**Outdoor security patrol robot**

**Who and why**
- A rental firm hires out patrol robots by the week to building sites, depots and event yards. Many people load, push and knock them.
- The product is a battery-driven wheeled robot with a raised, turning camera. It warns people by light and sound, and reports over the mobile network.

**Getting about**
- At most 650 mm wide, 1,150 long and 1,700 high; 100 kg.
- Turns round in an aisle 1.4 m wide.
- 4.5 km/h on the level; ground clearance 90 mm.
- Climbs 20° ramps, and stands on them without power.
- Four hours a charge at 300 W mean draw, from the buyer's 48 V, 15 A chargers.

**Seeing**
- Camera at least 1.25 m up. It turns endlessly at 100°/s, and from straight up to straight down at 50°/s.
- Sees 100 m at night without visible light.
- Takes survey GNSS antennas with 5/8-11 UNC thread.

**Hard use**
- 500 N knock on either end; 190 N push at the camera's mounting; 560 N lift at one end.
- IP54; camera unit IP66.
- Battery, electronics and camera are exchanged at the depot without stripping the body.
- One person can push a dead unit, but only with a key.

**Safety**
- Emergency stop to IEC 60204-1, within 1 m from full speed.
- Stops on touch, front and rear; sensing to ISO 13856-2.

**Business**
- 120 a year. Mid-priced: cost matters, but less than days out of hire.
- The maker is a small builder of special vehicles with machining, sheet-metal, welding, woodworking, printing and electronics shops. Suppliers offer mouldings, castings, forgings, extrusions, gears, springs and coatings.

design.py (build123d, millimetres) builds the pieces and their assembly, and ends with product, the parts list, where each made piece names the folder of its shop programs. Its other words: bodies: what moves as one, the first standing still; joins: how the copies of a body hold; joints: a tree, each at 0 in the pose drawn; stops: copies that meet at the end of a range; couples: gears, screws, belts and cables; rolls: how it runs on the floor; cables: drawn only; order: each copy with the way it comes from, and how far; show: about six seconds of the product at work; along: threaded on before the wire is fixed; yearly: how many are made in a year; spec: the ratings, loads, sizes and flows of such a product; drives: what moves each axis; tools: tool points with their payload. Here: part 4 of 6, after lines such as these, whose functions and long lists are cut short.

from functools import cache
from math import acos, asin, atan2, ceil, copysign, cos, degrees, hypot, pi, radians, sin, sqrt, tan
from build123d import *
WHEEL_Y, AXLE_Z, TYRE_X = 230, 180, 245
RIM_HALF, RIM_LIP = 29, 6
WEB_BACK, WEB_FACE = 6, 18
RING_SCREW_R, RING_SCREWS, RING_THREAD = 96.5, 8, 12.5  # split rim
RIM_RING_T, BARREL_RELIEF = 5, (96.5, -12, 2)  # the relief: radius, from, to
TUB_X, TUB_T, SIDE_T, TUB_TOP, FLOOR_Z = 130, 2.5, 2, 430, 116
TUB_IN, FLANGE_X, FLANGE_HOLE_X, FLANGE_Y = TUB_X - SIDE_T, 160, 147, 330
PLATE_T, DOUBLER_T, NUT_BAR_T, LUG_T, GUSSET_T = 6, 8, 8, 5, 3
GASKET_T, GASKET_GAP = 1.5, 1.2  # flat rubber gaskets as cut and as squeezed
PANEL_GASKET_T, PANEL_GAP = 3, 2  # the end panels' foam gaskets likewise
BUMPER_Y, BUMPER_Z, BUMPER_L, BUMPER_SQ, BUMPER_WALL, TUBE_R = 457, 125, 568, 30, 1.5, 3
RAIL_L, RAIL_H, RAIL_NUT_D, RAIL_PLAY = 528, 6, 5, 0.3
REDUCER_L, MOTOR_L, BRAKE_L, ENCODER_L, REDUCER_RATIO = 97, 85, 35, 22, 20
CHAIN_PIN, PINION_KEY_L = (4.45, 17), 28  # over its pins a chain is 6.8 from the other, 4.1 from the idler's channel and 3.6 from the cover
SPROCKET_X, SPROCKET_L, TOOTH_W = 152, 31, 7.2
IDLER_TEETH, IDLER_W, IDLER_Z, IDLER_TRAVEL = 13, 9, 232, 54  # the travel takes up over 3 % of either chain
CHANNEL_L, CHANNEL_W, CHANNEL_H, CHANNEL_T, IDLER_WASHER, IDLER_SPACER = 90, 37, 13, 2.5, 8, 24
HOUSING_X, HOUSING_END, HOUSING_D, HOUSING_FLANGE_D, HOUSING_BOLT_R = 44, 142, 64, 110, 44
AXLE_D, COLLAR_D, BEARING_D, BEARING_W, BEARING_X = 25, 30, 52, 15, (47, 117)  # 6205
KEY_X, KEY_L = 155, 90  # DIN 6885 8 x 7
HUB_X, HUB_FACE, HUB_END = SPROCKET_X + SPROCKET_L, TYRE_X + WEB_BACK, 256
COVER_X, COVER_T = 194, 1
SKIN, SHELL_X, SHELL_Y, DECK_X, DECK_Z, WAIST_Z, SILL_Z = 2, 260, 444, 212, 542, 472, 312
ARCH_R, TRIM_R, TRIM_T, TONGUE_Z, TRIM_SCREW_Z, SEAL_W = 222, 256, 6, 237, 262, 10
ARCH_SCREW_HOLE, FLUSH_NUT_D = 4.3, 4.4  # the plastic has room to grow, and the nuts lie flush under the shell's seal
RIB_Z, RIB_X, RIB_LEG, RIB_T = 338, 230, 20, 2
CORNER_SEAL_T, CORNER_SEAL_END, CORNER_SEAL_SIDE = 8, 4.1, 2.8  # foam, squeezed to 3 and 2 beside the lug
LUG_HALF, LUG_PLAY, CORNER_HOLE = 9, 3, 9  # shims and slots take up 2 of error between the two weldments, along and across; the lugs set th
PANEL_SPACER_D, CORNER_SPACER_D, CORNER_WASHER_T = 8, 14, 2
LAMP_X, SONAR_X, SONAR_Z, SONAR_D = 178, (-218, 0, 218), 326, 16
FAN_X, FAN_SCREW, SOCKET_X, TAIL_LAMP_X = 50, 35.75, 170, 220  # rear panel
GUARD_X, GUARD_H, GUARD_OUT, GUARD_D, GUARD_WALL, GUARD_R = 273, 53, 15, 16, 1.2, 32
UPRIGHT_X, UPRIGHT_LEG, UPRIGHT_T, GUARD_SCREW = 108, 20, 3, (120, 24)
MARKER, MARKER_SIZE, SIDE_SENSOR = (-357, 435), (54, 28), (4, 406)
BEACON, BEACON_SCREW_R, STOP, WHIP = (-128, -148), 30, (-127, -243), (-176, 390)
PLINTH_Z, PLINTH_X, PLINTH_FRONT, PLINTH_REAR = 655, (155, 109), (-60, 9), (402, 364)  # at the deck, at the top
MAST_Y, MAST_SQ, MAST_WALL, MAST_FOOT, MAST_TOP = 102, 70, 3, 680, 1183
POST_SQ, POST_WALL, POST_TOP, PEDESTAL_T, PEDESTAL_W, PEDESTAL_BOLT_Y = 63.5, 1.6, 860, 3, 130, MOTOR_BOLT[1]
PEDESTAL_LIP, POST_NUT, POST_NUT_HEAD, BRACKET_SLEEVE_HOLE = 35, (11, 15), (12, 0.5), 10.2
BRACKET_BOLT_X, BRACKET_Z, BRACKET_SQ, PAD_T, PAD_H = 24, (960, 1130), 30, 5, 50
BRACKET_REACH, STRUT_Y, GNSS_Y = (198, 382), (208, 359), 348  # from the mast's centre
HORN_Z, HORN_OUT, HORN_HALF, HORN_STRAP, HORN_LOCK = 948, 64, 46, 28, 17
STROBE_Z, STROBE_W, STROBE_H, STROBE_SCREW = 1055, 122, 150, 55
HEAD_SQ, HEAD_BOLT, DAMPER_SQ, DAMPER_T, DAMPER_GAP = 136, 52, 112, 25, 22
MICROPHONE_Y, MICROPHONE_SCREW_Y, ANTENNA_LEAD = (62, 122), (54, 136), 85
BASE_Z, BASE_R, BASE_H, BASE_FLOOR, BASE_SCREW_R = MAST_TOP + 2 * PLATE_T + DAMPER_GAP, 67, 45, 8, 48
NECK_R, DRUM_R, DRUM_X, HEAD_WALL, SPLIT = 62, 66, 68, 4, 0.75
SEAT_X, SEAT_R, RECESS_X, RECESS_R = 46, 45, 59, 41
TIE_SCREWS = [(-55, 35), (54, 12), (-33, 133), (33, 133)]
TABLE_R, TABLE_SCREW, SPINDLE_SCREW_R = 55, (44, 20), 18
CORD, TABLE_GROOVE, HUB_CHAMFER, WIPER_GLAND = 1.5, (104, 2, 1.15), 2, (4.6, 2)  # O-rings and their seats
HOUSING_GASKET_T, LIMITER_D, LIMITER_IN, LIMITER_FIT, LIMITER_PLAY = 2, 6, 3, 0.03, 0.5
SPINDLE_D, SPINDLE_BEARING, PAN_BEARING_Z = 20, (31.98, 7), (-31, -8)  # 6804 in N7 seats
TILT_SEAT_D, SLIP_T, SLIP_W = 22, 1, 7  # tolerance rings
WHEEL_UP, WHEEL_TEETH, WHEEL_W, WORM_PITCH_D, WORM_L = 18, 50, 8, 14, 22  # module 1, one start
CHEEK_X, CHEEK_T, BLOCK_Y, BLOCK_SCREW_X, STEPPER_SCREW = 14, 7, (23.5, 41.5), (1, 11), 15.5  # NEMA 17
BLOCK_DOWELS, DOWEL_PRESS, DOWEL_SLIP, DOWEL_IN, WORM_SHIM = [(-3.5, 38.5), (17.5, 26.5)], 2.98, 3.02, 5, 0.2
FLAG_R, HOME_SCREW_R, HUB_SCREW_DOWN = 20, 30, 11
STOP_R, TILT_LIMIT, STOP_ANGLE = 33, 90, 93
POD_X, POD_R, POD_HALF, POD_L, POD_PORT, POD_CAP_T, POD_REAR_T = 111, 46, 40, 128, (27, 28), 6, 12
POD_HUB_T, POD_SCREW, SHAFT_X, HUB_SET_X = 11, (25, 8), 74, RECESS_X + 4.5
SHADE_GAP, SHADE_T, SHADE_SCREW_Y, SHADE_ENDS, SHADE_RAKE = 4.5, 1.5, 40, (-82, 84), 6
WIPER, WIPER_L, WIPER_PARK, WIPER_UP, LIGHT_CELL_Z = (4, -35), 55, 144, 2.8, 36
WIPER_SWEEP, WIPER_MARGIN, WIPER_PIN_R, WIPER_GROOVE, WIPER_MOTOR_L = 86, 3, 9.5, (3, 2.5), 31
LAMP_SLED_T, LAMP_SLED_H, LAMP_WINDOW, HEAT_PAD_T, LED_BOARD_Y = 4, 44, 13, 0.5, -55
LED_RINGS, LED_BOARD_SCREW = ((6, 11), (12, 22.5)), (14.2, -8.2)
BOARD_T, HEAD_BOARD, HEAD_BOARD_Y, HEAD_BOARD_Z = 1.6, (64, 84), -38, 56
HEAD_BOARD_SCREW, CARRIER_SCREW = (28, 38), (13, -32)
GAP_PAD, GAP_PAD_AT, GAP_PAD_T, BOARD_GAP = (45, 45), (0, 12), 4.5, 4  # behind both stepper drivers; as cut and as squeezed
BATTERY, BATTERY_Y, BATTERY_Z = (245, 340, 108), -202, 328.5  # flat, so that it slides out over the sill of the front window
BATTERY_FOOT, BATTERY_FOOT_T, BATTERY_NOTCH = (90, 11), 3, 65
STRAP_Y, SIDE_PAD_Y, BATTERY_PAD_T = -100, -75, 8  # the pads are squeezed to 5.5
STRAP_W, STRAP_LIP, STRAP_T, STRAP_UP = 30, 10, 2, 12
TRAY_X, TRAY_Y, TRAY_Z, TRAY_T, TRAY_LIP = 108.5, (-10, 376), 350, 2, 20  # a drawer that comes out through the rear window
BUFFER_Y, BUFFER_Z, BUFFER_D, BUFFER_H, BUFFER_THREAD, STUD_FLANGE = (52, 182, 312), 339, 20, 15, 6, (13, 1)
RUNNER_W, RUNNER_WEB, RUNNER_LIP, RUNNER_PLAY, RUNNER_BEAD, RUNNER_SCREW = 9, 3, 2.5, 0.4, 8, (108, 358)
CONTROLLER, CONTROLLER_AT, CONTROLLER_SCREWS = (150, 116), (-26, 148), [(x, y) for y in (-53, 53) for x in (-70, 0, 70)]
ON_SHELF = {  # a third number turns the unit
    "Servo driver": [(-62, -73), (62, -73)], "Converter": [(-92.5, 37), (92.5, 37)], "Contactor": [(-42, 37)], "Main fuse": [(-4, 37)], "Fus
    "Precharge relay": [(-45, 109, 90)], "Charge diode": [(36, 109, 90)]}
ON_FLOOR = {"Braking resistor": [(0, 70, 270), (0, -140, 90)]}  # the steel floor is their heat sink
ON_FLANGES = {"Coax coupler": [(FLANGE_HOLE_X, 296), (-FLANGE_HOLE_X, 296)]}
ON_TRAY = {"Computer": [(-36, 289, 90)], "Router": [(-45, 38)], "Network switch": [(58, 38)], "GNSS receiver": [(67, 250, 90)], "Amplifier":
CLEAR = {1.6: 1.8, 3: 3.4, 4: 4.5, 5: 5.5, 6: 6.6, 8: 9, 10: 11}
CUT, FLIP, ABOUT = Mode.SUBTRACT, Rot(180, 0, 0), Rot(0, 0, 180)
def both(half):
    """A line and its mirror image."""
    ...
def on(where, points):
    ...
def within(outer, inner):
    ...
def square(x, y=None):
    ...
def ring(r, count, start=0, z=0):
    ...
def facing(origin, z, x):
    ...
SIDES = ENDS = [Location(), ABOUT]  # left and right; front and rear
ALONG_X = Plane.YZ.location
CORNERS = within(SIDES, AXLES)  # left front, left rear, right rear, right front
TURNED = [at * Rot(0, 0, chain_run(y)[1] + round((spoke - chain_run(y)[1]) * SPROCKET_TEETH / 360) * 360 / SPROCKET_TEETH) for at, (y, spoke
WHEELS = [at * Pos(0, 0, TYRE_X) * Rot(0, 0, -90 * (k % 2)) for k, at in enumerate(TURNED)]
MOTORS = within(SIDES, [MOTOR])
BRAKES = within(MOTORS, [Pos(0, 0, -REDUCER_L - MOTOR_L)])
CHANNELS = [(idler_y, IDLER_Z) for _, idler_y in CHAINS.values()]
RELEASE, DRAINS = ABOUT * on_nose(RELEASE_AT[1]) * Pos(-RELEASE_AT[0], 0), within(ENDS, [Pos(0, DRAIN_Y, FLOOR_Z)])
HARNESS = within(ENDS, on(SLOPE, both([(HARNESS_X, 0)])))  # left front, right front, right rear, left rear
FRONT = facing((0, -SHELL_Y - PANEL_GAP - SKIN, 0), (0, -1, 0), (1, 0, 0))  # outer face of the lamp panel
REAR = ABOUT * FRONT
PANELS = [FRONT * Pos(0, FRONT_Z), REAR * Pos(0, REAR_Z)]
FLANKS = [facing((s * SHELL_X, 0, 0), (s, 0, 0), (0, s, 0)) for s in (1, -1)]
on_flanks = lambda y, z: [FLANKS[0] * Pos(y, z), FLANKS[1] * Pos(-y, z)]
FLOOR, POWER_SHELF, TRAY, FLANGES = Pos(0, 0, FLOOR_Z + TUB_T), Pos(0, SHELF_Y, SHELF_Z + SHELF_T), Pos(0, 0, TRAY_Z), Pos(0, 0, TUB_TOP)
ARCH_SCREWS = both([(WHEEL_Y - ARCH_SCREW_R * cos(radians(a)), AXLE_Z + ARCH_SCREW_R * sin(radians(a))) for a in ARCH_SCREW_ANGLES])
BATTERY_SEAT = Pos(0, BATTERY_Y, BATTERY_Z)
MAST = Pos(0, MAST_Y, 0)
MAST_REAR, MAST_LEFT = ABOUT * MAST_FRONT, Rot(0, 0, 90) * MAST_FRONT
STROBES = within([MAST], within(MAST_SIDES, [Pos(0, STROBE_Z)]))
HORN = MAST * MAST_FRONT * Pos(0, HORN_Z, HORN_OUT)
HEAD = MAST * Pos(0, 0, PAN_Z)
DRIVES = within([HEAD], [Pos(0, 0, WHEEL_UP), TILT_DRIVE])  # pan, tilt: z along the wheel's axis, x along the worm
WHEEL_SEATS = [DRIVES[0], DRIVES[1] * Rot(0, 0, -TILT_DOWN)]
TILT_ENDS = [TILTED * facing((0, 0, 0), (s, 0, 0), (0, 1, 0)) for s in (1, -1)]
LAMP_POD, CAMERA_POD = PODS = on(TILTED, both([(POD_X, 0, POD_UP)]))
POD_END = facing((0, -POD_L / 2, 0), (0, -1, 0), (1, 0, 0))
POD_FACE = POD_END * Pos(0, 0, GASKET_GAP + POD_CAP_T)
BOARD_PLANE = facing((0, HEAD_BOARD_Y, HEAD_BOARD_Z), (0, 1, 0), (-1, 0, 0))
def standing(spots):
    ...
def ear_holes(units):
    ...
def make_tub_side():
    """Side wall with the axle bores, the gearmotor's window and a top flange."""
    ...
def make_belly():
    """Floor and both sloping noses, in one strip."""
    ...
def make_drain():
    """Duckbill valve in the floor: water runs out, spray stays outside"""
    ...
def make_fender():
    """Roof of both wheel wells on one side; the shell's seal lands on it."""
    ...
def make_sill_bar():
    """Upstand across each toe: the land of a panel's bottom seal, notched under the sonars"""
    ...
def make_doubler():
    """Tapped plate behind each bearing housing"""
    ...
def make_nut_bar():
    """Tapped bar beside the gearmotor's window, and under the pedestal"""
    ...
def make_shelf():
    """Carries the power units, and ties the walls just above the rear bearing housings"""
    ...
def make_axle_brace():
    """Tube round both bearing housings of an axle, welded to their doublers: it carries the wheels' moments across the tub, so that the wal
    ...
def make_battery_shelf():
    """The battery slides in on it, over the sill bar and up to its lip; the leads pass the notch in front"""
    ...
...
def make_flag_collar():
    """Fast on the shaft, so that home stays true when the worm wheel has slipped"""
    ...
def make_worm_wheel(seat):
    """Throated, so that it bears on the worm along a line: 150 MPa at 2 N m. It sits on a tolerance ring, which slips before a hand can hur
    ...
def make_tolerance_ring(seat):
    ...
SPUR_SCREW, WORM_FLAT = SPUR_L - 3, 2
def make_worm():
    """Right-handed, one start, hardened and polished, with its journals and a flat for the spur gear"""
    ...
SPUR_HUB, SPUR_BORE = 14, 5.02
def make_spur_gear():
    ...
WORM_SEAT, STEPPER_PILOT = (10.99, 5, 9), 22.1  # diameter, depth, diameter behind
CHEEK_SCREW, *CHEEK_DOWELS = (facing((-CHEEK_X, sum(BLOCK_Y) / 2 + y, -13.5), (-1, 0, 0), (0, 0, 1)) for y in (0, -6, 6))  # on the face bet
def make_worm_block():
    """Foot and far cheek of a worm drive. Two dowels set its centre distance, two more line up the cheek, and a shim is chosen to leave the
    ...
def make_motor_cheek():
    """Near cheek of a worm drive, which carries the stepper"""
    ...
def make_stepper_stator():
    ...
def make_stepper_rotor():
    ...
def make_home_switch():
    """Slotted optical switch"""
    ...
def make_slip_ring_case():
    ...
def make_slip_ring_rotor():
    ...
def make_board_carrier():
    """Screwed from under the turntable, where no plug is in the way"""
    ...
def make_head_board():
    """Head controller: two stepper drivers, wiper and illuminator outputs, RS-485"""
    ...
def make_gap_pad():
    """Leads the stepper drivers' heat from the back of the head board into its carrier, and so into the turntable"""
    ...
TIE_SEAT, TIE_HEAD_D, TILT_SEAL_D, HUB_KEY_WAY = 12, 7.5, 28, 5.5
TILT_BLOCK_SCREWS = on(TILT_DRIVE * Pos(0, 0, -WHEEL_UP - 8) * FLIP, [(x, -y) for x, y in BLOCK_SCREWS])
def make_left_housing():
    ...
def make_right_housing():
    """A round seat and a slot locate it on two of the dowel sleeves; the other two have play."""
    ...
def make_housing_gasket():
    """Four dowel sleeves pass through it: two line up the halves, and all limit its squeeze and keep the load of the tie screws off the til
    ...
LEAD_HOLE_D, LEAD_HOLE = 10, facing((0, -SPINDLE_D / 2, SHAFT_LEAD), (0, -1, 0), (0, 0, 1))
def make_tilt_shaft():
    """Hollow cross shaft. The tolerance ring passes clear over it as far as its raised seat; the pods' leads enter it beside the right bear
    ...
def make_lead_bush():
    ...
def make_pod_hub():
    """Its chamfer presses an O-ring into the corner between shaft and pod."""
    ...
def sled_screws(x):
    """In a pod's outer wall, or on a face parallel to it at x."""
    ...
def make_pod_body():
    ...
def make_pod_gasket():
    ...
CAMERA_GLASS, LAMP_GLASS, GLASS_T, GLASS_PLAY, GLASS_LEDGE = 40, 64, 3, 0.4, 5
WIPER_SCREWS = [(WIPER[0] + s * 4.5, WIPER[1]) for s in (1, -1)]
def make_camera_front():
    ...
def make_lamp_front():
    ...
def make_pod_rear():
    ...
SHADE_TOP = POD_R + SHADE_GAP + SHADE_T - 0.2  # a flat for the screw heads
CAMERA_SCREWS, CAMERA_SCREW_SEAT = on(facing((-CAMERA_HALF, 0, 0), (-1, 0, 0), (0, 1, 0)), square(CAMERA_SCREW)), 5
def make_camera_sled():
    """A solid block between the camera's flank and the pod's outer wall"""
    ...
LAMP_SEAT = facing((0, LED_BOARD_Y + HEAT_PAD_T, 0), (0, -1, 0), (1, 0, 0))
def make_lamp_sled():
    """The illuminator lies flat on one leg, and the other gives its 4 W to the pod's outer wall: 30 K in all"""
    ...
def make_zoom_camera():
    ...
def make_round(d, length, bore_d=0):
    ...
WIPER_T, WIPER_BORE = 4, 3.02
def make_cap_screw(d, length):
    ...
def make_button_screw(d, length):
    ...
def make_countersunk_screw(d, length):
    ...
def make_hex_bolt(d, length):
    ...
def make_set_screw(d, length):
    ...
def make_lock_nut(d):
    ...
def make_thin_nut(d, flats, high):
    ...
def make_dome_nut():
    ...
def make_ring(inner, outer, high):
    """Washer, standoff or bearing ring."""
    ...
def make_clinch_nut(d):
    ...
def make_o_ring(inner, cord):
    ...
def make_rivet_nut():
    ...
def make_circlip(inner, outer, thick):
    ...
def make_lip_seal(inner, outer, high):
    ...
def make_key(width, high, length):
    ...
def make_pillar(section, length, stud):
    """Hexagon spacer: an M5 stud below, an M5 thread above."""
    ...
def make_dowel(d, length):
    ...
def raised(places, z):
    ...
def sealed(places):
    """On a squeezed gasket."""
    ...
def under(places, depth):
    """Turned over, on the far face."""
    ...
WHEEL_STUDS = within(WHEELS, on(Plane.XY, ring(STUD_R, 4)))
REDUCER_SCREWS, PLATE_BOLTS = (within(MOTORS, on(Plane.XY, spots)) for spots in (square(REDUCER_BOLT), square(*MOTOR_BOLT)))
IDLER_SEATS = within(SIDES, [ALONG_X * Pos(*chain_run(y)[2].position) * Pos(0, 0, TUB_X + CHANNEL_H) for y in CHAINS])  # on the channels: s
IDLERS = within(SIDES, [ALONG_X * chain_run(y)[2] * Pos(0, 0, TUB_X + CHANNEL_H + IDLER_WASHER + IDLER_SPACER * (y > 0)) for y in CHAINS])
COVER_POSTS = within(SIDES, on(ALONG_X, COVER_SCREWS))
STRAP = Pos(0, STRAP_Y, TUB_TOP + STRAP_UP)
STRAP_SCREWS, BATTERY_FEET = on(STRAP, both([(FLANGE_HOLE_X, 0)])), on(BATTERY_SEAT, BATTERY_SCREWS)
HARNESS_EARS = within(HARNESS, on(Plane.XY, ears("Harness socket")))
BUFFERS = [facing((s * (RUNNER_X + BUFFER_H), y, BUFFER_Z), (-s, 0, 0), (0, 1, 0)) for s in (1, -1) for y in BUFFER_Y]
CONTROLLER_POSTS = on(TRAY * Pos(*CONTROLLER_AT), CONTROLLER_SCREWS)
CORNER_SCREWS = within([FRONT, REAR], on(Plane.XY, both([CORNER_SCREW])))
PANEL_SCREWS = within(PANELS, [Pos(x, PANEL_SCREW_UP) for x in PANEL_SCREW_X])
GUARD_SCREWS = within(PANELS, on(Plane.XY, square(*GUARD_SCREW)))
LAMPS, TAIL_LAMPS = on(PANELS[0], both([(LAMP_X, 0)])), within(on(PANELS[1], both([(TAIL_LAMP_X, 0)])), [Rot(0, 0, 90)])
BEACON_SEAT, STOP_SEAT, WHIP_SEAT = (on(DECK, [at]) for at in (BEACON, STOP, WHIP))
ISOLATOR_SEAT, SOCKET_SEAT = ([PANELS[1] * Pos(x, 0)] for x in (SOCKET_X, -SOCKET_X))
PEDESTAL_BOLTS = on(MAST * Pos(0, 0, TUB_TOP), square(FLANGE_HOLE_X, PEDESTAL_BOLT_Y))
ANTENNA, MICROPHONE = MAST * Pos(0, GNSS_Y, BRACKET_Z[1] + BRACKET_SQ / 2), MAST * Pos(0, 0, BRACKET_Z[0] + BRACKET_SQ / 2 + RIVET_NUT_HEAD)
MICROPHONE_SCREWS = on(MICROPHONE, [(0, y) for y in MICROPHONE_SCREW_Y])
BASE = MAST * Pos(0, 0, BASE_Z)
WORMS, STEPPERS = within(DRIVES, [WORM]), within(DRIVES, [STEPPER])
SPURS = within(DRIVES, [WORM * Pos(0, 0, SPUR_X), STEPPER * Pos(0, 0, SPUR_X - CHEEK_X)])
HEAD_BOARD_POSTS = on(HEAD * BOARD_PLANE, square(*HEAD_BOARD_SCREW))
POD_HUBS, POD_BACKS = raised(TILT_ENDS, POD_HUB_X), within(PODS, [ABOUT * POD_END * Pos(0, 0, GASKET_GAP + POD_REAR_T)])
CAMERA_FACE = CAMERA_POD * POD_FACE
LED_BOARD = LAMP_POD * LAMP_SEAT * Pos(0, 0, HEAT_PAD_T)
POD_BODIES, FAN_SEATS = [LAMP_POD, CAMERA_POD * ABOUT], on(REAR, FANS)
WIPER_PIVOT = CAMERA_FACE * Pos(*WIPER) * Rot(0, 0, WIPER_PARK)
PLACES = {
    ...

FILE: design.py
    "Housing bolt": within(CORNERS, on(Plane.XY, ring(HOUSING_BOLT_R, 4, 45, TUB_X + 8))),
    "Axle key": within(TURNED, [facing((AXLE_D / 2 - 4, 0, KEY_X + KEY_L / 2), (1, 0, 0), (0, 0, 1))]),
    "Sprocket": [at * (Pos(0, 0, SPROCKET_X + SPROCKET_L) * FLIP if k % 2 else Pos(0, 0, SPROCKET_X)) for k, at in enumerate(TURNED)],
    "Wheel hub": TURNED,
    "Wheel stud": under(WHEEL_STUDS, 10 - WEB_BACK),
    "Axle washer": raised(TURNED, HUB_END),
    "Axle nut": raised(TURNED, HUB_END + 5),
    # Wheels
    "Rim": WHEELS,
    "Rim ring": raised(WHEELS, -RIM_HALF),
    "Rim screw": under(within(WHEELS, on(Plane.XY, ring(RING_SCREW_R, RING_SCREWS))), RIM_HALF + RIM_RING_T),
    "Tyre": WHEELS,
    "Valve": within(WHEELS, [VALVE]),
    "Wheel nut": raised(WHEEL_STUDS, WEB_FACE),
    "Hub cap": raised(WHEELS, WEB_FACE),
    # Gearmotors and chains
    "Motor plate": MOTORS,
    "Reducer case": MOTORS,
    "Reducer output": MOTORS,
    "Reducer input": MOTORS,
    "Clamp screw": within(MOTORS, [CLAMP]),
    "Motor stator": raised(MOTORS, -REDUCER_L),
    "Motor rotor": raised(MOTORS, -REDUCER_L),
    "Motor brake": BRAKES,
    "Brake lever": within(BRAKES, [LEVER]),
    "Motor encoder": raised(MOTORS, -REDUCER_L - MOTOR_L - BRAKE_L),
    "Motor screw": under(REDUCER_SCREWS, REDUCER_L + 10),
    "Reducer screw": raised(REDUCER_SCREWS, PLATE_T),
    "Plate washer": raised(PLATE_BOLTS, PLATE_T),
    "Plate bolt": raised(PLATE_BOLTS, PLATE_T + 1.6),
    "Idler channel": within(SIDES, on(ALONG_X * Pos(0, 0, TUB_X), CHANNELS)),
    "Idler nut": raised(IDLER_SEATS, -CHANNEL_T),
    "Tension washer": IDLER_SEATS,
    "Idler spacer": raised(IDLER_SEATS[1::2], IDLER_WASHER),
    "Idler bearing": IDLERS,
    "Idler": IDLERS,
    "Idler washer": raised(IDLERS, IDLER_W),
    "Tension bolt": raised(IDLERS[::2], IDLER_W + 2),
    "Long tension bolt": raised(IDLERS[1::2], IDLER_W + 2),
    "Pinion key": within(MOTORS, [facing((6.5, 0, PINION_Z + SPROCKET_L / 2), (1, 0, 0), (0, 0, 1))]),
    "Pinion": raised(MOTORS, PINION_Z),
    "Pinion screw": within(MOTORS, [facing((18.5, 0, PINION_Z + SPROCKET_L / 2), (1, 0, 0), (0, 0, 1))]),
    "Short chain": within(SIDES, [ALONG_X * Pos(0, 0, SPROCKET_X + TOOTH_W / 2)]),
    "Long chain": within(SIDES, [ALONG_X * Pos(0, 0, SPROCKET_X + SPROCKET_L - TOOTH_W / 2)]),
    "Cover spacer": raised(COVER_POSTS, TUB_X),
    "Chain cover": within(SIDES, [ALONG_X * Pos(0, 0, COVER_X)]),
    "Cover screw": raised(COVER_POSTS, COVER_X),
    "Cover plug": within(SIDES, on(ALONG_X * Pos(0, 0, COVER_X), CHANNELS)),
    "Release body": sealed([RELEASE]),
    "Release knob": sealed([RELEASE]),
    "Release switch": raised([RELEASE], -TUB_T - 4),
    # Power and electronics
    "Battery": [BATTERY_SEAT],
    "Battery screw": raised(BATTERY_FEET, BATTERY_FOOT_T),
    "Battery pad": [STRAP, *(facing((s * TUB_IN, SIDE_PAD_Y, BATTERY_Z + BATTERY[2] / 2), (s, 0, 0), (0, 1, 0)) for s in (1, -1))],
    "Battery strap": [STRAP],
    "Strap spacer": raised(STRAP_SCREWS, -STRAP_UP),
    "Strap screw": raised(STRAP_SCREWS, STRAP_T),
    **{name: within([base], standing(spots)) for base, units in ((FLOOR, ON_FLOOR), (POWER_SHELF, ON_SHELF), (TRAY, ON_TRAY), (FLANGES, ON_FLANGES)) for name, spots in units.items()},
    "Shelf screw": raised(on(POWER_SHELF, ear_holes(ON_SHELF)), 2),
    "Floor screw": raised(on(FLOOR, ear_holes(ON_FLOOR)), 2),
    "Harness socket": HARNESS,
    "Harness screw": raised(HARNESS_EARS, 2),
    "Coupler screw": raised(on(FLANGES, ear_holes(ON_FLANGES)), 2),
    "Buffer": BUFFERS,
    "Tray rail": within([Pos(0, RUNNER_Y)], SIDES),
    "Electronics tray": [TRAY],
    "Buffer screw": raised(BUFFERS, BUFFER_H + RUNNER_WEB),
    "Tray lock screw": within([TRAY], TRAY_LOCKS),
    "Tray nut": under(on(TRAY, ear_holes(ON_TRAY)), TRAY_T),
    "Tray screw": raised(on(TRAY, ear_holes(ON_TRAY)), 2),
    "Controller standoff": raised(CONTROLLER_POSTS, -TRAY_T),
    "Controller board": [TRAY * Pos(*CONTROLLER_AT, 10 - TRAY_T)],
    "Controller screw": raised(CONTROLLER_POSTS, 10 - TRAY_T + BOARD_T),
    # Shell
    "Shell": [Location()],
    "Hood": [Location()],
    "Tail": [ABOUT],
    "Plinth": [Location()],
    "Plinth cheek": PLINTH_CHEEKS,
    "Panel nut": under(PANEL_SCREWS, 2 * SKIN + PANEL_GAP),
    "Shell seal": within(SIDES, [ALONG_X * Pos(0, 0, SHELL_X - SKIN)]),
    "Corner seal": within(ENDS, [facing((s * (SHELL_X - SKIN), SKIN - SHELL_Y, SILL_Z + CORNER_SEAL_T / 2), (0, 0, s), (s, 0, 0)) for s in (1, -1)]),
    "Arch trim": [ALONG_X * Pos(0, 0, s * (SHELL_X + TRIM_T / 2)) for s in (1, -1)],
    "Trim nut": under(on_flanks(0, TRIM_SCREW_Z), SKIN),
    "Trim screw": raised(on_flanks(0, TRIM_SCREW_Z), TRIM_T),
    "Arch nut": within(FLANKS, on(Pos(0, 0, -SKIN), ARCH_SCREWS)),
    "Arch screw": within(FLANKS, on(Pos(0, 0, TRIM_T), ARCH_SCREWS)),
    "Lug shim": raised(CORNER_SCREWS, -2 * SKIN - PANEL_GAP - LUG_PLAY),
    "Front gasket": raised([FRONT], -SKIN - PANEL_GAP),
    "Rear gasket": raised([REAR], -SKIN - PANEL_GAP),
    "Panel spacer": raised(PANEL_SCREWS, -SKIN - PANEL_GAP),
    "Corner spacer": raised(CORNER_SCREWS, -SKIN - PANEL_GAP),
    "Sill seal": raised([FRONT, REAR], -SKIN),
    "Panel rib": within(ENDS, [ALONG_X * Pos(-SHELL_Y - PANEL_GAP, RIB_Z)]),
    "Lamp panel": [FRONT],
    "Rear panel": [REAR],
    "Panel screw": PANEL_SCREWS,
    "Corner washer": CORNER_SCREWS,
    "Corner screw": raised(CORNER_SCREWS, CORNER_WASHER_T),
    "Guard nut": under(GUARD_SCREWS, SKIN),
    "Guard half": raised(within(PANELS, SIDES), GUARD_OUT),
    "Guard upright": within(within(PANELS, SIDES), [Pos(UPRIGHT_X, 0)]),
    "Guard screw": raised(GUARD_SCREWS, UPRIGHT_T),
    # Fittings of the shell
    "Headlamp": sealed(LAMPS),
    "Headlamp ring": sealed(LAMPS),
    "Headlamp lens": sealed(LAMPS),
    "Headlamp nut": under(LAMPS, SKIN),
    "Front camera": sealed(PANELS[:1]),
    "Sonar": within([FRONT, REAR], [Pos(x, SONAR_Z) for x in SONAR_X]),
    "Side sonar": sealed(on_flanks(*SIDE_SENSOR)),
    "Marker gasket": on_flanks(*MARKER) + TAIL_LAMPS,
    "Beacon gasket": BEACON_SEAT,
    "Lamp washer": LAMPS,
    "Socket washer": on_flanks(*SIDE_SENSOR) + STOP_SEAT + SOCKET_SEAT + under(ISOLATOR_SEAT, SKIN),
    "Barrel washer": WHIP_SEAT + PANELS[:1] + [RELEASE],
    "Side marker": sealed(on_flanks(*MARKER)),
    "Tail lamp": sealed(TAIL_LAMPS),
    "Marker nut": under(on_flanks(*MARKER) + TAIL_LAMPS, SKIN),
    "Beacon base": sealed(BEACON_SEAT),
    "Beacon dome": sealed(BEACON_SEAT),
    "Beacon blue lens": within(sealed(BEACON_SEAT), [Rot(0, 0, 80)]),
    "Beacon red lens": within(sealed(BEACON_SEAT), [Rot(0, 0, 260)]),
    "Beacon screw": under(on(BEACON_SEAT[0], ring(BEACON_SCREW_R, 3)), SKIN),
    "Stop switch": sealed(STOP_SEAT),
    "Stop mushroom": sealed(STOP_SEAT),
    "Stop contacts": raised(STOP_SEAT, -SKIN),
    "Whip base": sealed(WHIP_SEAT),
    "Whip foot": sealed(WHIP_SEAT),
    "Whip coupler": sealed(WHIP_SEAT),
    "Whip": sealed(WHIP_SEAT),
    "Barrel nut": under(WHIP_SEAT + PANELS[:1], SKIN) + under([RELEASE], TUB_T),
    "Fan gasket": raised(FAN_SEATS, -SKIN - GASKET_GAP) + FAN_SEATS,
    "Fan": raised(FAN_SEATS, -SKIN - GASKET_GAP),
    "Fan louvre": sealed(FAN_SEATS),
    "Fan screw": within(raised(sealed(FAN_SEATS), LOUVRE_T), on(Plane.XY, square(FAN_SCREW))),
    "Isolator": raised(ISOLATOR_SEAT, -GASKET_GAP),
    "Charge socket": sealed(SOCKET_SEAT),
    "Socket nut": under(on_flanks(*SIDE_SENSOR) + SOCKET_SEAT, SKIN) + ISOLATOR_SEAT,
    # Mast
    "Pedestal": [MAST * Pos(0, 0, TUB_TOP)],
    "Post": [MAST],
    "Post gusset": within([MAST], within(SIDES, [ALONG_X * Pos(0, TUB_TOP, POST_SQ / 2)])),
    "Post nut": raised(within([MAST], POST_NUTS), -POST_NUT[1]),
    "Pedestal bolt": raised(PEDESTAL_BOLTS, PEDESTAL_T),
    "Mast curb": [MAST * Pos(0, 0, PLINTH_Z)],
    "Mast gasket": [MAST * Pos(0, 0, MAST_FOOT)],
    "Mast": [MAST],
    "Mast collar": [MAST * Pos(0, 0, MAST_FOOT + SKIN)],
    "Mast plate": [MAST * Pos(0, 0, MAST_TOP)],
    "Mast bolt": within([MAST], MAST_BOLTS),
    "Bracket pad": on(MAST * MAST_REAR, [(0, z) for z in BRACKET_Z]),
    "Lower arm": [MAST * MAST_REAR * Pos(0, BRACKET_Z[0], PAD_T)],
    "Top arm": [MAST * MAST_REAR * Pos(0, BRACKET_Z[1], PAD_T)],
    "Strut": [MAST * facing((0, STRUT_Y[0], BRACKET_Z[0] + BRACKET_SQ / 2), (0, STRUT_RUN, STRUT_RISE), (1, 0, 0))],
    "Mast grommet": within([MAST], MAST_GROMMETS),
    "Arm grommet": [ANTENNA * Pos(0, -ANTENNA_LEAD)],
    "Arm plug": [MAST * MAST_REAR * Pos(0, BRACKET_Z[1], BRACKET_REACH[1] - MAST_SQ / 2)],
    "Antenna stud": [ANTENNA],
    "GNSS antenna": raised([ANTENNA], 18),
    "Microphone": [MICROPHONE],
    "Microphone screw": raised(MICROPHONE_SCREWS, 2),
    "Rivet nut": MICROPHONE_SCREWS,
    "Horn bracket": raised([HORN], -HORN_OUT),
    "Bracket sleeve": raised(within([MAST], BRACKET_BOLTS), -MAST_WALL),
    "Bracket bolt": within([MAST], raised(BRACKET_BOLTS[:2], SKIN) + BRACKET_BOLTS[2:]),
    "Bracket nut": under(within([MAST], BRACKET_BOLTS), MAST_SQ + PAD_T),
    "Horn": [HORN],
    "Horn screw": raised(within([HORN], HORN_SCREWS), SKIN),
    "Strobe case": STROBES,
    "Strobe blue lens": STROBES,
    "Strobe red lens": within(STROBES, [ABOUT]),
    "Strobe screw": within(STROBES, [Pos(0, s * STROBE_SCREW, 16) for s in (1, -1)]),
    "Damper": [MAST * Pos(0, 0, MAST_TOP + PLATE_T + (DAMPER_GAP - DAMPER_T) / 2)],
    "Head plate": [MAST * Pos(0, 0, BASE_Z - PLATE_T)],
    "Head socket": raised([BASE], -PLATE_T),
    "Head bolt": on(BASE, square(HEAD_BOLT)),
    "Head nut": under(on(BASE, square(HEAD_BOLT)), BASE_Z - MAST_TOP),
    # Pan
    "Head base": [BASE],
    "Base ring": raised([BASE], TABLE_GROOVE[2] - CORD / 2),
    "Base screw": under(on(BASE, ring(BASE_SCREW_R, 4)), PLATE_T),
    "Pan seal": raised([HEAD], -8),
    "Pan spindle": [HEAD * ABOUT],
    "Spindle screw": under(on(BASE, ring(SPINDLE_SCREW_R, 3)), 0),
    "Head bearing inner": [HEAD * Pos(0, 0, z) for z in PAN_BEARING_Z] + raised(TILT_ENDS, SEAT_X + 1),
    "Head bearing outer": [HEAD * Pos(0, 0, z) for z in PAN_BEARING_Z] + raised(TILT_ENDS, SEAT_X + 1),
    "Turntable": [HEAD],
    "Table ring": raised([HEAD], CORD / 2 - TABLE_GROOVE[2]),
    "Slip ring case": raised([HEAD], SPINDLE_TOP),
    "Slip ring rotor": raised([HEAD], SPINDLE_TOP),
    # Worm drives of pan and tilt
    "Worm wheel": WHEEL_SEATS[:1],
    "Tolerance ring": WHEEL_SEATS[:1],
    "Tilt worm wheel": WHEEL_SEATS[1:],
    "Tilt tolerance ring": WHEEL_SEATS[1:],
    "Flag collar": WHEEL_SEATS,
    "Collar screw": within(WHEEL_SEATS, [facing((-COLLAR_R, 0, -HUB_SCREW_DOWN), (-1, 0, 0), (0, 0, 1))]),
    "Home flag": within(WHEEL_SEATS, [Pos(FLAG_R, 0, -10)]),
    "Head circlip": raised(DRIVES, WHEEL_W / 2) + raised(TILT_ENDS[1:], SEAT_X - 0.2),
    "Worm block": DRIVES,
    "Motor cheek": DRIVES,
    "Worm shim": raised(WORMS, -CHEEK_X - WORM_SEAT[1] - WORM_SHIM),
    "Worm bearing inner": within(WORMS, [Pos(0, 0, -CHEEK_X - 5), Pos(0, 0, CHEEK_X)]),
    "Worm bearing outer": within(WORMS, [Pos(0, 0, -CHEEK_X - 5), Pos(0, 0, CHEEK_X)]),
    "Worm": WORMS,
    "Cheek dowel": raised(within(DRIVES, CHEEK_DOWELS), -DOWEL_IN),
    "Cheek screw": within(DRIVES, [CHEEK_SCREW * Pos(0, 0, CHEEK_T - 3)]),
    "Stepper stator": STEPPERS,
    "Stepper rotor": STEPPERS,
    "Stepper screw": raised(within(STEPPERS, on(Plane.XY, square(STEPPER_SCREW))), CHEEK_T - 3),
    "Spur gear": SPURS,
    "Spur screw": within(SPURS, [facing((SPUR_HUB / 2, 0, SPUR_SCREW), (1, 0, 0), (0, 0, 1))]),
    "Block dowel": within(DRIVES, [Pos(x, y, -WHEEL_UP - DOWEL_IN) for x, y in BLOCK_DOWELS]),
    "Block screw": under(on(HEAD, BLOCK_SCREWS), TABLE_T) + within([HEAD], TILT_BLOCK_SCREWS),
    "Home switch": raised(DRIVES, -WHEEL_UP),
    "Home screw": within(DRIVES, [Pos(HOME_SCREW_R, 0, 3 - WHEEL_UP)]),
    "Board carrier": [HEAD],
    "Carrier nut": raised(on(HEAD, both([CARRIER_SCREW])), SKIN),
    "Carrier screw": under(on(HEAD, both([CARRIER_SCREW])), TABLE_T),
    "Head standoff": raised(HEAD_BOARD_POSTS, -6),
    "Gap pad": [HEAD * BOARD_PLANE * Pos(*GAP_PAD_AT, -BOARD_GAP / 2)],
    "Head board": [HEAD * BOARD_PLANE],
    "Head board screw": raised(HEAD_BOARD_POSTS, BOARD_T),
    # Tilt
    "Left housing": [HEAD],
    "Right housing": [HEAD],
    "Housing gasket": [HEAD * ALONG_X],
    "Limiter": on(HEAD * ALONG_X * Pos(0, 0, -SPLIT - LIMITER_IN), TIE_SCREWS),
    "Tie screw": [HEAD * facing((-TIE_SEAT, y, z), (-1, 0, 0), (0, 1, 0)) for y, z in TIE_SCREWS],
    "Table screw": under(on(HEAD, square(*TABLE_SCREW)), TABLE_T),
    "Tilt seal": raised(TILT_ENDS, RECESS_X - 4),
    "Tilt shaft": TILT_ENDS[:1],
    "Pod hub": POD_HUBS,
    "Lead bush": [TILT_ENDS[0] * LEAD_HOLE],
    "Hub ring": raised(POD_HUBS, POD_HUB_T - 0.55),
    "Hub screw": within(TILT_ENDS, [facing((19, 0, HUB_SET_X), (1, 0, 0), (0, 0, 1))]),
    "Stop pin": [POD_HUBS[1] * Pos(-STOP_R, 0, -4)],
    # Pods
    "Pod body": POD_BODIES,
    "Pod screw": under(within(POD_HUBS, on(Plane.XY, square(*POD_SCREW))), -4.5),
    "Pod gasket": within(PODS, within(ENDS, [POD_END])),
    "Lamp front": [LAMP_POD * POD_FACE],
    "Camera front": [CAMERA_FACE],
    "Pod rear": POD_BACKS,
    "Front screw": within(within(PODS, [POD_FACE]), on(Plane.XY, square(*POD_PORT))),
    "Rear screw": within(POD_BACKS, on(Plane.XY, square(*POD_PORT))),
    "Lamp glass": [LAMP_POD * POD_FACE],
    "Camera glass": [CAMERA_FACE],
    "Light cell": [CAMERA_FACE * Pos(0, LIGHT_CELL_Z)],
    "Lamp sled": [LAMP_POD],
    "Camera sled": [CAMERA_POD],
    "Sled screw": within(POD_BODIES, sled_screws(POD_HALF)),
    "Zoom camera": [CAMERA_POD],
    "Camera screw": raised(within([CAMERA_POD], CAMERA_SCREWS), CAMERA_SCREW_SEAT),
    "Heat pad": [LAMP_POD * LAMP_SEAT],
    "Illuminator board": [LED_BOARD],
    "Reflector": raised([LED_BOARD], BOARD_T),
    "Reflector screw": under(on(LED_BOARD, both([LED_BOARD_SCREW])), HEAT_PAD_T + LAMP_SLED_T),
    "Wiper motor": [CAMERA_FACE * Pos(*WIPER, -POD_CAP_T)],
    "Wiper shaft": raised([WIPER_PIVOT], -POD_CAP_T),
    "Wiper motor screw": raised(on(CAMERA_FACE, WIPER_SCREWS), -2),
    "Wiper arm": raised([WIPER_PIVOT], WIPER_UP),
    "Wiper blade": raised([WIPER_PIVOT], WIPER_UP),
    "Wiper ring": raised([WIPER_PIVOT], 1.3 - POD_CAP_T),
    "Wiper pin": [WIPER_PIVOT * Pos(WIPER_PIN_R, 0, -2)],
    "Wiper screw": [WIPER_PIVOT * facing((-5, 0, WIPER_UP + WIPER_T / 2), (-1, 0, 0), (0, 0, 1))],
    "Left sunshade": [LAMP_POD],
    "Right sunshade": [CAMERA_POD],
    "Shade screw": within(PODS, [Pos(0, s * SHADE_SCREW_Y, SHADE_TOP) for s in (1, -1)]),
}


def copies(name, piece):
    return [at * piece for at in PLACES[name]]


if __name__ == "__main__":
    assembly = Compound(children=[
        *copies("Belly", make_belly()),  # Belly
        *copies("Tub side", make_tub_side()),  # Tub side
        *copies("Fender", make_fender()),  # Fender
        *copies("Sill bar", make_sill_bar()),  # Sill bar
        *copies("Doubler", make_doubler()),  # Doubler
        *copies("Nut bar", make_nut_bar()),  # Nut bar
        *copies("Tub nut", make_clinch_nut(5)),  # Tub nut
        *copies("Strap nut", make_clinch_nut(6)),  # Strap nut
        *copies("Shelf", make_shelf()),  # Shelf
        *copies("Shelf nut", make_clinch_nut(4)),  # Shelf nut
        *copies("Axle brace", make_axle_brace()),  # Axle brace
        *copies("Battery shelf", make_battery_shelf()),  # Battery shelf
        *copies("Battery nut", make_clinch_nut(6)),  # Battery nut
        *copies("Fender nut", make_clinch_nut(4)),  # Fender nut
        *copies("Floor nut", make_clinch_nut(4)),  # Floor nut
        *copies("Flange nut", make_clinch_nut(4)),  # Flange nut
        *copies("Buffer stud", make_weld_stud()),  # Buffer stud
        *copies("Corner lug", make_corner_lug()),  # Corner lug
        *copies("Lug gusset", make_lug_gusset()),  # Lug gusset
        *copies("Apron", make_apron()),  # Apron
        *copies("Handle", make_handle()),  # Handle
        *copies("Drain", make_drain()),  # Drain
        *copies("Step", make_step()),  # Step
        *copies("Bumper arm", make_bumper_arm()),  # Bumper arm
        *copies("Bumper tube", make_bumper_tube()),  # Bumper tube
        *copies("Edge rail", make_edge_rail()),  # Edge rail
        *copies("Rail nut", make_ring(3, RAIL_NUT_D, 9)),  # Rail nut
        *copies("Rail screw", make_countersunk_screw(3, 12)),  # Rail screw
        *copies("Safety edge", make_safety_edge()),  # Safety edge
        *copies("Grommet", make_grommet(TUB_T)),  # Grommet
        *copies("Bumper grommet", make_grommet(BUMPER_WALL)),  # Bumper grommet
        *copies("Step bolt", make_hex_bolt(8, 20)),  # Step bolt
        *copies("Step nut", make_lock_nut(8)),  # Step nut
        *copies("Bearing housing", make_bearing_housing()),  # Bearing housing
        *copies("Bearing spacer", make_bearing_spacer()),  # Bearing spacer

        *copies("Inner spacer", make_inner_spacer()),  # Inner spacer
        *copies("Axle bearing inner", make_ring(25, 33.6, 15)),  # Axle bearing inner
        *copies("Axle bearing outer", make_ring(34.0, 52, 15)),  # Axle bearing outer
        *copies("Housing circlip", make_circlip(46, 55, 2)),  # Housing circlip
        *copies("Axle seal", make_lip_seal(COLLAR_D, BEARING_D, 7)),  # Axle seal
        *copies("Axle", make_axle()),  # Axle
        *copies("Axle circlip", make_circlip(23.9, 30, 1.2)),  # Axle circlip
        *copies("Housing bolt", make_hex_bolt(10, 20)),  # Housing bolt
        *copies("Axle key", make_key(8, 7, KEY_L)),  # Axle key
        *copies("Sprocket", make_sprocket()),  # Sprocket
        *copies("Wheel hub", make_wheel_hub()),  # Wheel hub
        *copies("Wheel stud", make_hex_bolt(10, 30)),  # Wheel stud
        *copies("Axle washer", make_ring(17, 35, 5)),  # Axle washer
        *copies("Axle nut", make_lock_nut(16)),  # Axle nut
        *copies("Rim", make_rim()),  # Rim
        *copies("Rim ring", make_rim_ring()),  # Rim ring
        *copies("Rim screw", make_cap_screw(5, 16)),  # Rim screw
        *copies("Tyre", make_tyre()),  # Tyre
        *copies("Valve", make_valve()),  # Valve
        *copies("Wheel nut", make_dome_nut()),  # Wheel nut
        *copies("Hub cap", make_hub_cap()),  # Hub cap
        *copies("Motor plate", make_motor_plate()),  # Motor plate
        *copies("Reducer case", make_reducer_case()),  # Reducer case
        *copies("Reducer output", make_reducer_output()),  # Reducer output
        *copies("Reducer input", make_reducer_input()),  # Reducer input
        *copies("Clamp screw", make_cap_screw(4, 16)),  # Clamp screw
        *copies("Motor stator", make_motor_stator()),  # Motor stator
        *copies("Motor rotor", make_motor_rotor()),  # Motor rotor
        *copies("Motor brake", make_motor_brake()),  # Motor brake
        *copies("Brake lever", make_brake_lever()),  # Brake lever
        *copies("Motor encoder", make_motor_encoder()),  # Motor encoder
        *copies("Motor screw", make_cap_screw(5, 20)),  # Motor screw
        *copies("Reducer screw", make_cap_screw(6, 16)),  # Reducer screw
        *copies("Plate washer", make_ring(8.4, 16, 1.6)),  # Plate washer
        *copies("Plate bolt", make_hex_bolt(8, 20)),  # Plate bolt
        *copies("Idler channel", make_idler_channel()),  # Idler channel
        *copies("Idler nut", make_idler_nut()),  # Idler nut
        *copies("Tension washer", make_ring(10.5, 20, IDLER_WASHER)),  # Tension washer
        *copies("Idler spacer", make_ring(10.5, 20, IDLER_SPACER)),  # Idler spacer
        *copies("Idler bearing", make_ring(10.02, 16, IDLER_W)),  # Idler bearing
        *copies("Idler", make_idler()),  # Idler
        *copies("Idler washer", make_ring(10.5, 20, 2)),  # Idler washer
        *copies("Tension bolt", make_hex_bolt(10, 30)),  # Tension bolt
        *copies("Long tension bolt", make_hex_bolt(10, 55)),  # Long tension bolt
        *copies("Pinion key", make_key(6, 6, PINION_KEY_L)),  # Pinion key
        *copies("Pinion", make_pinion()),  # Pinion
        *copies("Pinion screw", make_set_screw(6, 6)),  # Pinion screw
        *copies("Short chain", make_chain(-WHEEL_Y)),  # Short chain
        *copies("Long chain", make_chain(WHEEL_Y)),  # Long chain
        *copies("Cover spacer", make_pillar(8, COVER_X - COVER_T - TUB_X, 6)),  # Cover spacer
        *copies("Chain cover", make_chain_cover()),  # Chain cover
        *copies("Cover screw", make_button_screw(5, 8)),  # Cover screw
        *copies("Cover plug", make_cover_plug()),  # Cover plug
        *copies("Release body", make_release_body()),  # Release body
        *copies("Release knob", make_release_knob()),  # Release knob
        *copies("Release switch", make_release_switch()),  # Release switch
        *copies("Battery", make_battery()),  # Battery
        *copies("Battery screw", make_cap_screw(6, 10)),  # Battery screw
        *copies("Battery pad", make_battery_pad()),  # Battery pad
        *copies("Battery strap", make_battery_strap()),  # Battery strap
        *copies("Strap spacer", make_ring(CLEAR[6], 16, STRAP_UP)),  # Strap spacer
        *copies("Strap screw", make_cap_screw(6, 20)),  # Strap screw
        *copies("Servo driver", make_unit("Servo driver")),  # Servo driver
        *copies("Converter", make_unit("Converter")),  # Converter
        *copies("Contactor", make_unit("Contactor")),  # Contactor
        *copies("Main fuse", make_unit("Main fuse")),  # Main fuse
        *copies("Return bar", make_unit("Return bar")),  # Return bar
        *copies("Fuse block", make_unit("Fuse block")),  # Fuse block
        *copies("Braking resistor", make_unit("Braking resistor")),  # Braking resistor
        *copies("Precharge relay", make_unit("Precharge relay")),  # Precharge relay
        *copies("Charge diode", make_unit("Charge diode")),  # Charge diode
        *copies("Shelf screw", make_cap_screw(4, 8)),  # Shelf screw
        *copies("Floor screw", make_cap_screw(4, 8)),  # Floor screw
        *copies("Harness socket", make_unit("Harness socket")),  # Harness socket
        *copies("Harness screw", make_cap_screw(4, 8)),  # Harness screw
        *copies("Coax coupler", make_unit("Coax coupler")),  # Coax coupler
        *copies("Coupler screw", make_cap_screw(4, 8)),  # Coupler screw
        *copies("Buffer", make_buffer()),  # Buffer
        *copies("Tray rail", make_tray_rail()),  # Tray rail
        *copies("Electronics tray", make_electronics_tray()),  # Electronics tray
        *copies("Buffer screw", make_button_screw(5, 8)),  # Buffer screw
        *copies("Tray lock screw", make_cap_screw(4, 10)),  # Tray lock screw
        *copies("Computer", make_unit("Computer")),  # Computer
        *copies("Router", make_unit("Router")),  # Router
        *copies("Network switch", make_unit("Network switch")),  # Network switch
        *copies("GNSS receiver", make_unit("GNSS receiver")),  # GNSS receiver
        *copies("Amplifier", make_unit("Amplifier")),  # Amplifier
        *copies("Safety relay", make_unit("Safety relay")),  # Safety relay
        *copies("Tray nut", make_clinch_nut(4)),  # Tray nut
        *copies("Tray screw", make_cap_screw(4, 8)),  # Tray screw
        *copies("Controller standoff", make_ring(3, 4.2, 10)),  # Controller standoff
        *copies("Controller board", make_controller_board()),  # Controller board
        *copies("Controller screw", make_cap_screw(3, 8)),  # Controller screw
        *copies("Shell", make_shell()),  # Shell
        *copies("Hood", make_hood()),  # Hood
        *copies("Tail", make_tail()),  # Tail
        *copies("Plinth", make_plinth()),  # Plinth
        *copies("Plinth cheek", make_plinth_cheek()),  # Plinth cheek
        *copies("Panel nut", make_clinch_nut(4)),  # Panel nut
        *copies("Shell seal", make_shell_seal()),  # Shell seal
        *copies("Corner seal", make_corner_seal()),  # Corner seal
        *copies("Arch trim", make_arch_trim()),  # Arch trim
        *copies("Trim nut", make_clinch_nut(5)),  # Trim nut
        *copies("Trim screw", make_button_screw(5, 10)),  # Trim screw
        *copies("Arch nut", make_ring(3, FLUSH_NUT_D + 0.1, SKIN)),  # Arch nut
        *copies("Arch screw", make_button_screw(3, 8)),  # Arch screw
        *copies("Lug shim", make_ring(5.5, 2 * LUG_HALF, LUG_PLAY)),  # Lug shim
        *copies("Front gasket", make_front_gasket()),  # Front gasket
        *copies("Rear gasket", make_rear_gasket()),  # Rear gasket
        *copies("Panel spacer", make_ring(4.3, PANEL_SPACER_D, PANEL_GAP)),  # Panel spacer
        *copies("Corner spacer", make_ring(CORNER_HOLE, CORNER_SPACER_D, PANEL_GAP)),  # Corner spacer
        *copies("Sill seal", make_sill_seal()),  # Sill seal
        *copies("Panel rib", make_panel_rib()),  # Panel rib
        *copies("Lamp panel", make_lamp_panel()),  # Lamp panel
        *copies("Rear panel", make_rear_panel()),  # Rear panel
        *copies("Panel screw", make_button_screw(4, 10)),  # Panel screw
        *copies("Corner washer", make_ring(5.3, 15, CORNER_WASHER_T)),  # Corner washer
        *copies("Corner screw", make_button_screw(5, 20)),  # Corner screw
        *copies("Guard nut", make_clinch_nut(5)),  # Guard nut
        *copies("Guard half", make_guard_half()),  # Guard half
        *copies("Guard upright", make_guard_upright()),  # Guard upright
        *copies("Guard screw", make_button_screw(5, 10)),  # Guard screw
        *copies("Headlamp", make_headlamp()),  # Headlamp
        *copies("Headlamp ring", make_headlamp_ring()),  # Headlamp ring
        *copies("Headlamp lens", make_headlamp_lens()),  # Headlamp lens
        *copies("Headlamp nut", make_thin_nut(58, 68, 6)),  # Headlamp nut
        *copies("Front camera", make_panel_sensor(25, 16, 28)),  # Front camera
        *copies("Sonar", make_panel_sensor(24, SONAR_D, 18)),  # Sonar
        *copies("Side sonar", make_panel_sensor(34, 22, 26, 4)),  # Side sonar
        *copies("Marker gasket", make_marker_gasket()),  # Marker gasket
        *copies("Beacon gasket", make_beacon_gasket()),  # Beacon gasket
        *copies("Lamp washer", make_sealing_washer(58.5, 76)),  # Lamp washer
        *copies("Socket washer", make_sealing_washer(22.5, 32)),  # Socket washer
        *copies("Barrel washer", make_sealing_washer(16.5, 22)),  # Barrel washer
        *copies("Side marker", make_marker()),  # Side marker
        *copies("Tail lamp", make_marker()),  # Tail lamp
        *copies("Marker nut", make_thin_nut(10, 16, 5)),  # Marker nut
        *copies("Beacon base", make_beacon_base()),  # Beacon base
        *copies("Beacon dome", make_beacon_dome()),  # Beacon dome
        *copies("Beacon blue lens", make_beacon_lens()),  # Beacon blue lens
        *copies("Beacon red lens", make_beacon_lens()),  # Beacon red lens
        *copies("Beacon screw", make_button_screw(4, 12)),  # Beacon screw
        *copies("Stop switch", make_stop_switch()),  # Stop switch
        *copies("Stop mushroom", make_stop_mushroom()),  # Stop mushroom
        *copies("Stop contacts", make_stop_contacts()),  # Stop contacts
        *copies("Whip base", make_whip_base()),  # Whip base
        *copies("Whip foot", make_whip_length(15, 77, 180)),  # Whip foot
        *copies("Whip coupler", make_whip_length(16, 180, 196)),  # Whip coupler
        *copies("Whip", make_whip_length(15, 196, 468)),  # Whip
        *copies("Barrel nut", make_thin_nut(16, 20, 4)),  # Barrel nut
        *copies("Fan gasket", make_fan_gasket()),  # Fan gasket
        *copies("Fan", make_fan()),  # Fan
        *copies("Fan louvre", make_fan_louvre()),  # Fan louvre
        *copies("Fan screw", make_button_screw(4, 16)),  # Fan screw
        *copies("Isolator", make_isolator()),  # Isolator
        *copies("Charge socket", make_panel_sensor(32, 22, 30, 9)),  # Charge socket
        *copies("Socket nut", make_thin_nut(22, 27, 5)),  # Socket nut
        *copies("Pedestal", make_pedestal()),  # Pedestal
        *copies("Post", make_post()),  # Post
        *copies("Post gusset", make_post_gusset()),  # Post gusset
        *copies("Post nut", make_post_nut()),  # Post nut
        *copies("Pedestal bolt", make_cap_screw(8, 16)),  # Pedestal bolt
        *copies("Mast curb", make_mast_curb()),  # Mast curb
        *copies("Mast gasket", make_mast_gasket()),  # Mast gasket
        *copies("Mast", make_mast()),  # Mast
        *copies("Mast collar", make_mast_collar()),  # Mast collar
        *copies("Mast plate", make_mast_plate()),  # Mast plate
        *copies("Mast bolt", make_cap_screw(8, 20)),  # Mast bolt
        *copies("Bracket pad", make_bracket_pad()),  # Bracket pad
        *copies("Lower arm", make_lower_arm()),  # Lower arm
        *copies("Top arm", make_top_arm()),  # Top arm
        *copies("Strut", make_strut()),  # Strut
        *copies("Mast grommet", make_grommet(MAST_WALL)),  # Mast grommet
        *copies("Arm grommet", make_grommet(2)),  # Arm grommet
        *copies("Arm plug", make_arm_plug()),  # Arm plug
        *copies("Antenna stud", make_antenna_stud()),  # Antenna stud
        *copies("GNSS antenna", make_gnss_antenna()),  # GNSS antenna
        *copies("Microphone", make_microphone()),  # Microphone
        *copies("Microphone screw", make_cap_screw(4, 12)),  # Microphone screw
        *copies("Rivet nut", make_rivet_nut()),  # Rivet nut
        *copies("Horn bracket", make_horn_bracket()),  # Horn bracket
        *copies("Bracket sleeve", make_round(10, MAST_SQ - MAST_WALL, CLEAR[6])),  # Bracket sleeve
        *copies("Bracket bolt", make_cap_screw(6, 90)),  # Bracket bolt
        *copies("Bracket nut", make_lock_nut(6)),  # Bracket nut
        *copies("Horn", make_horn()),  # Horn
        *copies("Horn screw", make_cap_screw(6, 12)),  # Horn screw
        *copies("Strobe case", make_strobe_case()),  # Strobe case
        *copies("Strobe blue lens", make_strobe_lens()),  # Strobe blue lens
        *copies("Strobe red lens", make_strobe_lens()),  # Strobe red lens
        *copies("Strobe screw", make_cap_screw(3, 20)),  # Strobe screw
        *copies("Damper", make_damper()),  # Damper
        *copies("Head plate", make_head_plate()),  # Head plate
        *copies("Head socket", make_head_socket()),  # Head socket
        *copies("Head bolt", make_button_screw(6, 45)),  # Head bolt
        *copies("Head nut", make_lock_nut(6)),  # Head nut
        *copies("Head base", make_head_base()),  # Head base
        *copies("Base ring", make_o_ring(TABLE_GROOVE[0], CORD)),  # Base ring
        *copies("Base screw", make_countersunk_screw(5, 12)),  # Base screw
        *copies("Pan seal", make_lip_seal(2 * TABLE_R, 125, 7)),  # Pan seal
        *copies("Pan spindle", make_pan_spindle()),  # Pan spindle
        *copies("Spindle screw", make_countersunk_screw(4, 12)),  # Spindle screw
        *copies("Head bearing inner", make_ring(20, 23.8, 7)),  # Head bearing inner
        *copies("Head bearing outer", make_ring(24.2, 32, 7)),  # Head bearing outer
        *copies("Turntable", make_turntable()),  # Turntable
        *copies("Table ring", make_o_ring(TABLE_GROOVE[0], CORD)),  # Table ring
        *copies("Slip ring case", make_slip_ring_case()),  # Slip ring case
        *copies("Slip ring rotor", make_slip_ring_rotor()),  # Slip ring rotor
        *copies("Worm wheel", make_worm_wheel(SPINDLE_D)),  # Worm wheel
        *copies("Tolerance ring", make_tolerance_ring(SPINDLE_D)),  # Tolerance ring
        *copies("Tilt worm wheel", make_worm_wheel(TILT_SEAT_D)),  # Tilt worm wheel
        *copies("Tilt tolerance ring", make_tolerance_ring(TILT_SEAT_D)),  # Tilt tolerance ring
        *copies("Flag collar", make_flag_collar()),  # Flag collar
        *copies("Collar screw", make_set_screw(4, 5)),  # Collar screw
        *copies("Home flag", make_dowel(2.5, 6)),  # Home flag
        *copies("Head circlip", make_circlip(19, 23.6, 1.2)),  # Head circlip
        *copies("Worm block", make_worm_block()),  # Worm block
        *copies("Motor cheek", make_motor_cheek()),  # Motor cheek
        *copies("Worm shim", make_ring(WORM_SEAT[2], 10.9, WORM_SHIM)),  # Worm shim
        *copies("Worm bearing inner", make_ring(5, 6.9, 5)),  # Worm bearing inner
        *copies("Worm bearing outer", make_ring(7.3, 11, 5)),  # Worm bearing outer
        *copies("Worm", make_worm()),  # Worm
        *copies("Cheek dowel", make_dowel(3, 2 * DOWEL_IN)),  # Cheek dowel
        *copies("Cheek screw", make_cap_screw(3, 10)),  # Cheek screw
        *copies("Stepper stator", make_stepper_stator()),  # Stepper stator
        *copies("Stepper rotor", make_stepper_rotor()),  # Stepper rotor
        *copies("Stepper screw", make_cap_screw(3, 8)),  # Stepper screw
        *copies("Spur gear", make_spur_gear()),  # Spur gear
        *copies("Spur screw", make_set_screw(3, 5)),  # Spur screw
        *copies("Block dowel", make_dowel(3, 2 * DOWEL_IN)),  # Block dowel
        *copies("Block screw", make_cap_screw(4, 16)),  # Block screw
        *copies("Home switch", make_home_switch()),  # Home switch
        *copies("Home screw", make_cap_screw(3, 8)),  # Home screw
        *copies("Board carrier", make_board_carrier()),  # Board carrier
        *copies("Carrier nut", make_clinch_nut(3)),  # Carrier nut
        *copies("Carrier screw", make_cap_screw(3, 16)),  # Carrier screw
        *copies("Head standoff", make_ring(3, 4.2, 6)),  # Head standoff
        *copies("Gap pad", make_gap_pad()),  # Gap pad
        *copies("Head board", make_head_board()),  # Head board
        *copies("Head board screw", make_button_screw(3, 6)),  # Head board screw
        *copies("Left housing", make_left_housing()),  # Left housing
        *copies("Right housing", make_right_housing()),  # Right housing
        *copies("Housing gasket", make_housing_gasket()),  # Housing gasket
        *copies("Limiter", make_ring(4.2, LIMITER_D, 2 * (SPLIT + LIMITER_IN))),  # Limiter
        *copies("Tie screw", make_cap_screw(4, 25)),  # Tie screw
        *copies("Table screw", make_cap_screw(4, 16)),  # Table screw
        *copies("Tilt seal", make_lip_seal(SPINDLE_D, TILT_SEAL_D, 4)),  # Tilt seal
        *copies("Tilt shaft", make_tilt_shaft()),  # Tilt shaft
        *copies("Pod hub", make_pod_hub()),  # Pod hub
        *copies("Lead bush", make_lead_bush()),  # Lead bush
        *copies("Hub ring", make_o_ring(SPINDLE_D - 0.5, CORD)),  # Hub ring
        *copies("Hub screw", make_set_screw(4, 10)),  # Hub screw
        *copies("Stop pin", make_dowel(4, 14)),  # Stop pin
        *copies("Pod body", make_pod_body()),  # Pod body
        *copies("Pod screw", make_cap_screw(4, 12)),  # Pod screw
        *copies("Pod gasket", make_pod_gasket()),  # Pod gasket
        *copies("Lamp front", make_lamp_front()),  # Lamp front
        *copies("Camera front", make_camera_front()),  # Camera front
        *copies("Pod rear", make_pod_rear()),  # Pod rear
        *copies("Front screw", make_countersunk_screw(3, 16)),  # Front screw
        *copies("Rear screw", make_countersunk_screw(3, 20)),  # Rear screw
        *copies("Lamp glass", make_round(LAMP_GLASS, GLASS_T)),  # Lamp glass
        *copies("Camera glass", make_round(CAMERA_GLASS, GLASS_T)),  # Camera glass
        *copies("Light cell", make_round(5, 8)),  # Light cell
        *copies("Lamp sled", make_lamp_sled()),  # Lamp sled
        *copies("Camera sled", make_camera_sled()),  # Camera sled
        *copies("Sled screw", make_button_screw(3, 10)),  # Sled screw
        *copies("Zoom camera", make_zoom_camera()),  # Zoom camera
        *copies("Camera screw", make_cap_screw(3, 10)),  # Camera screw
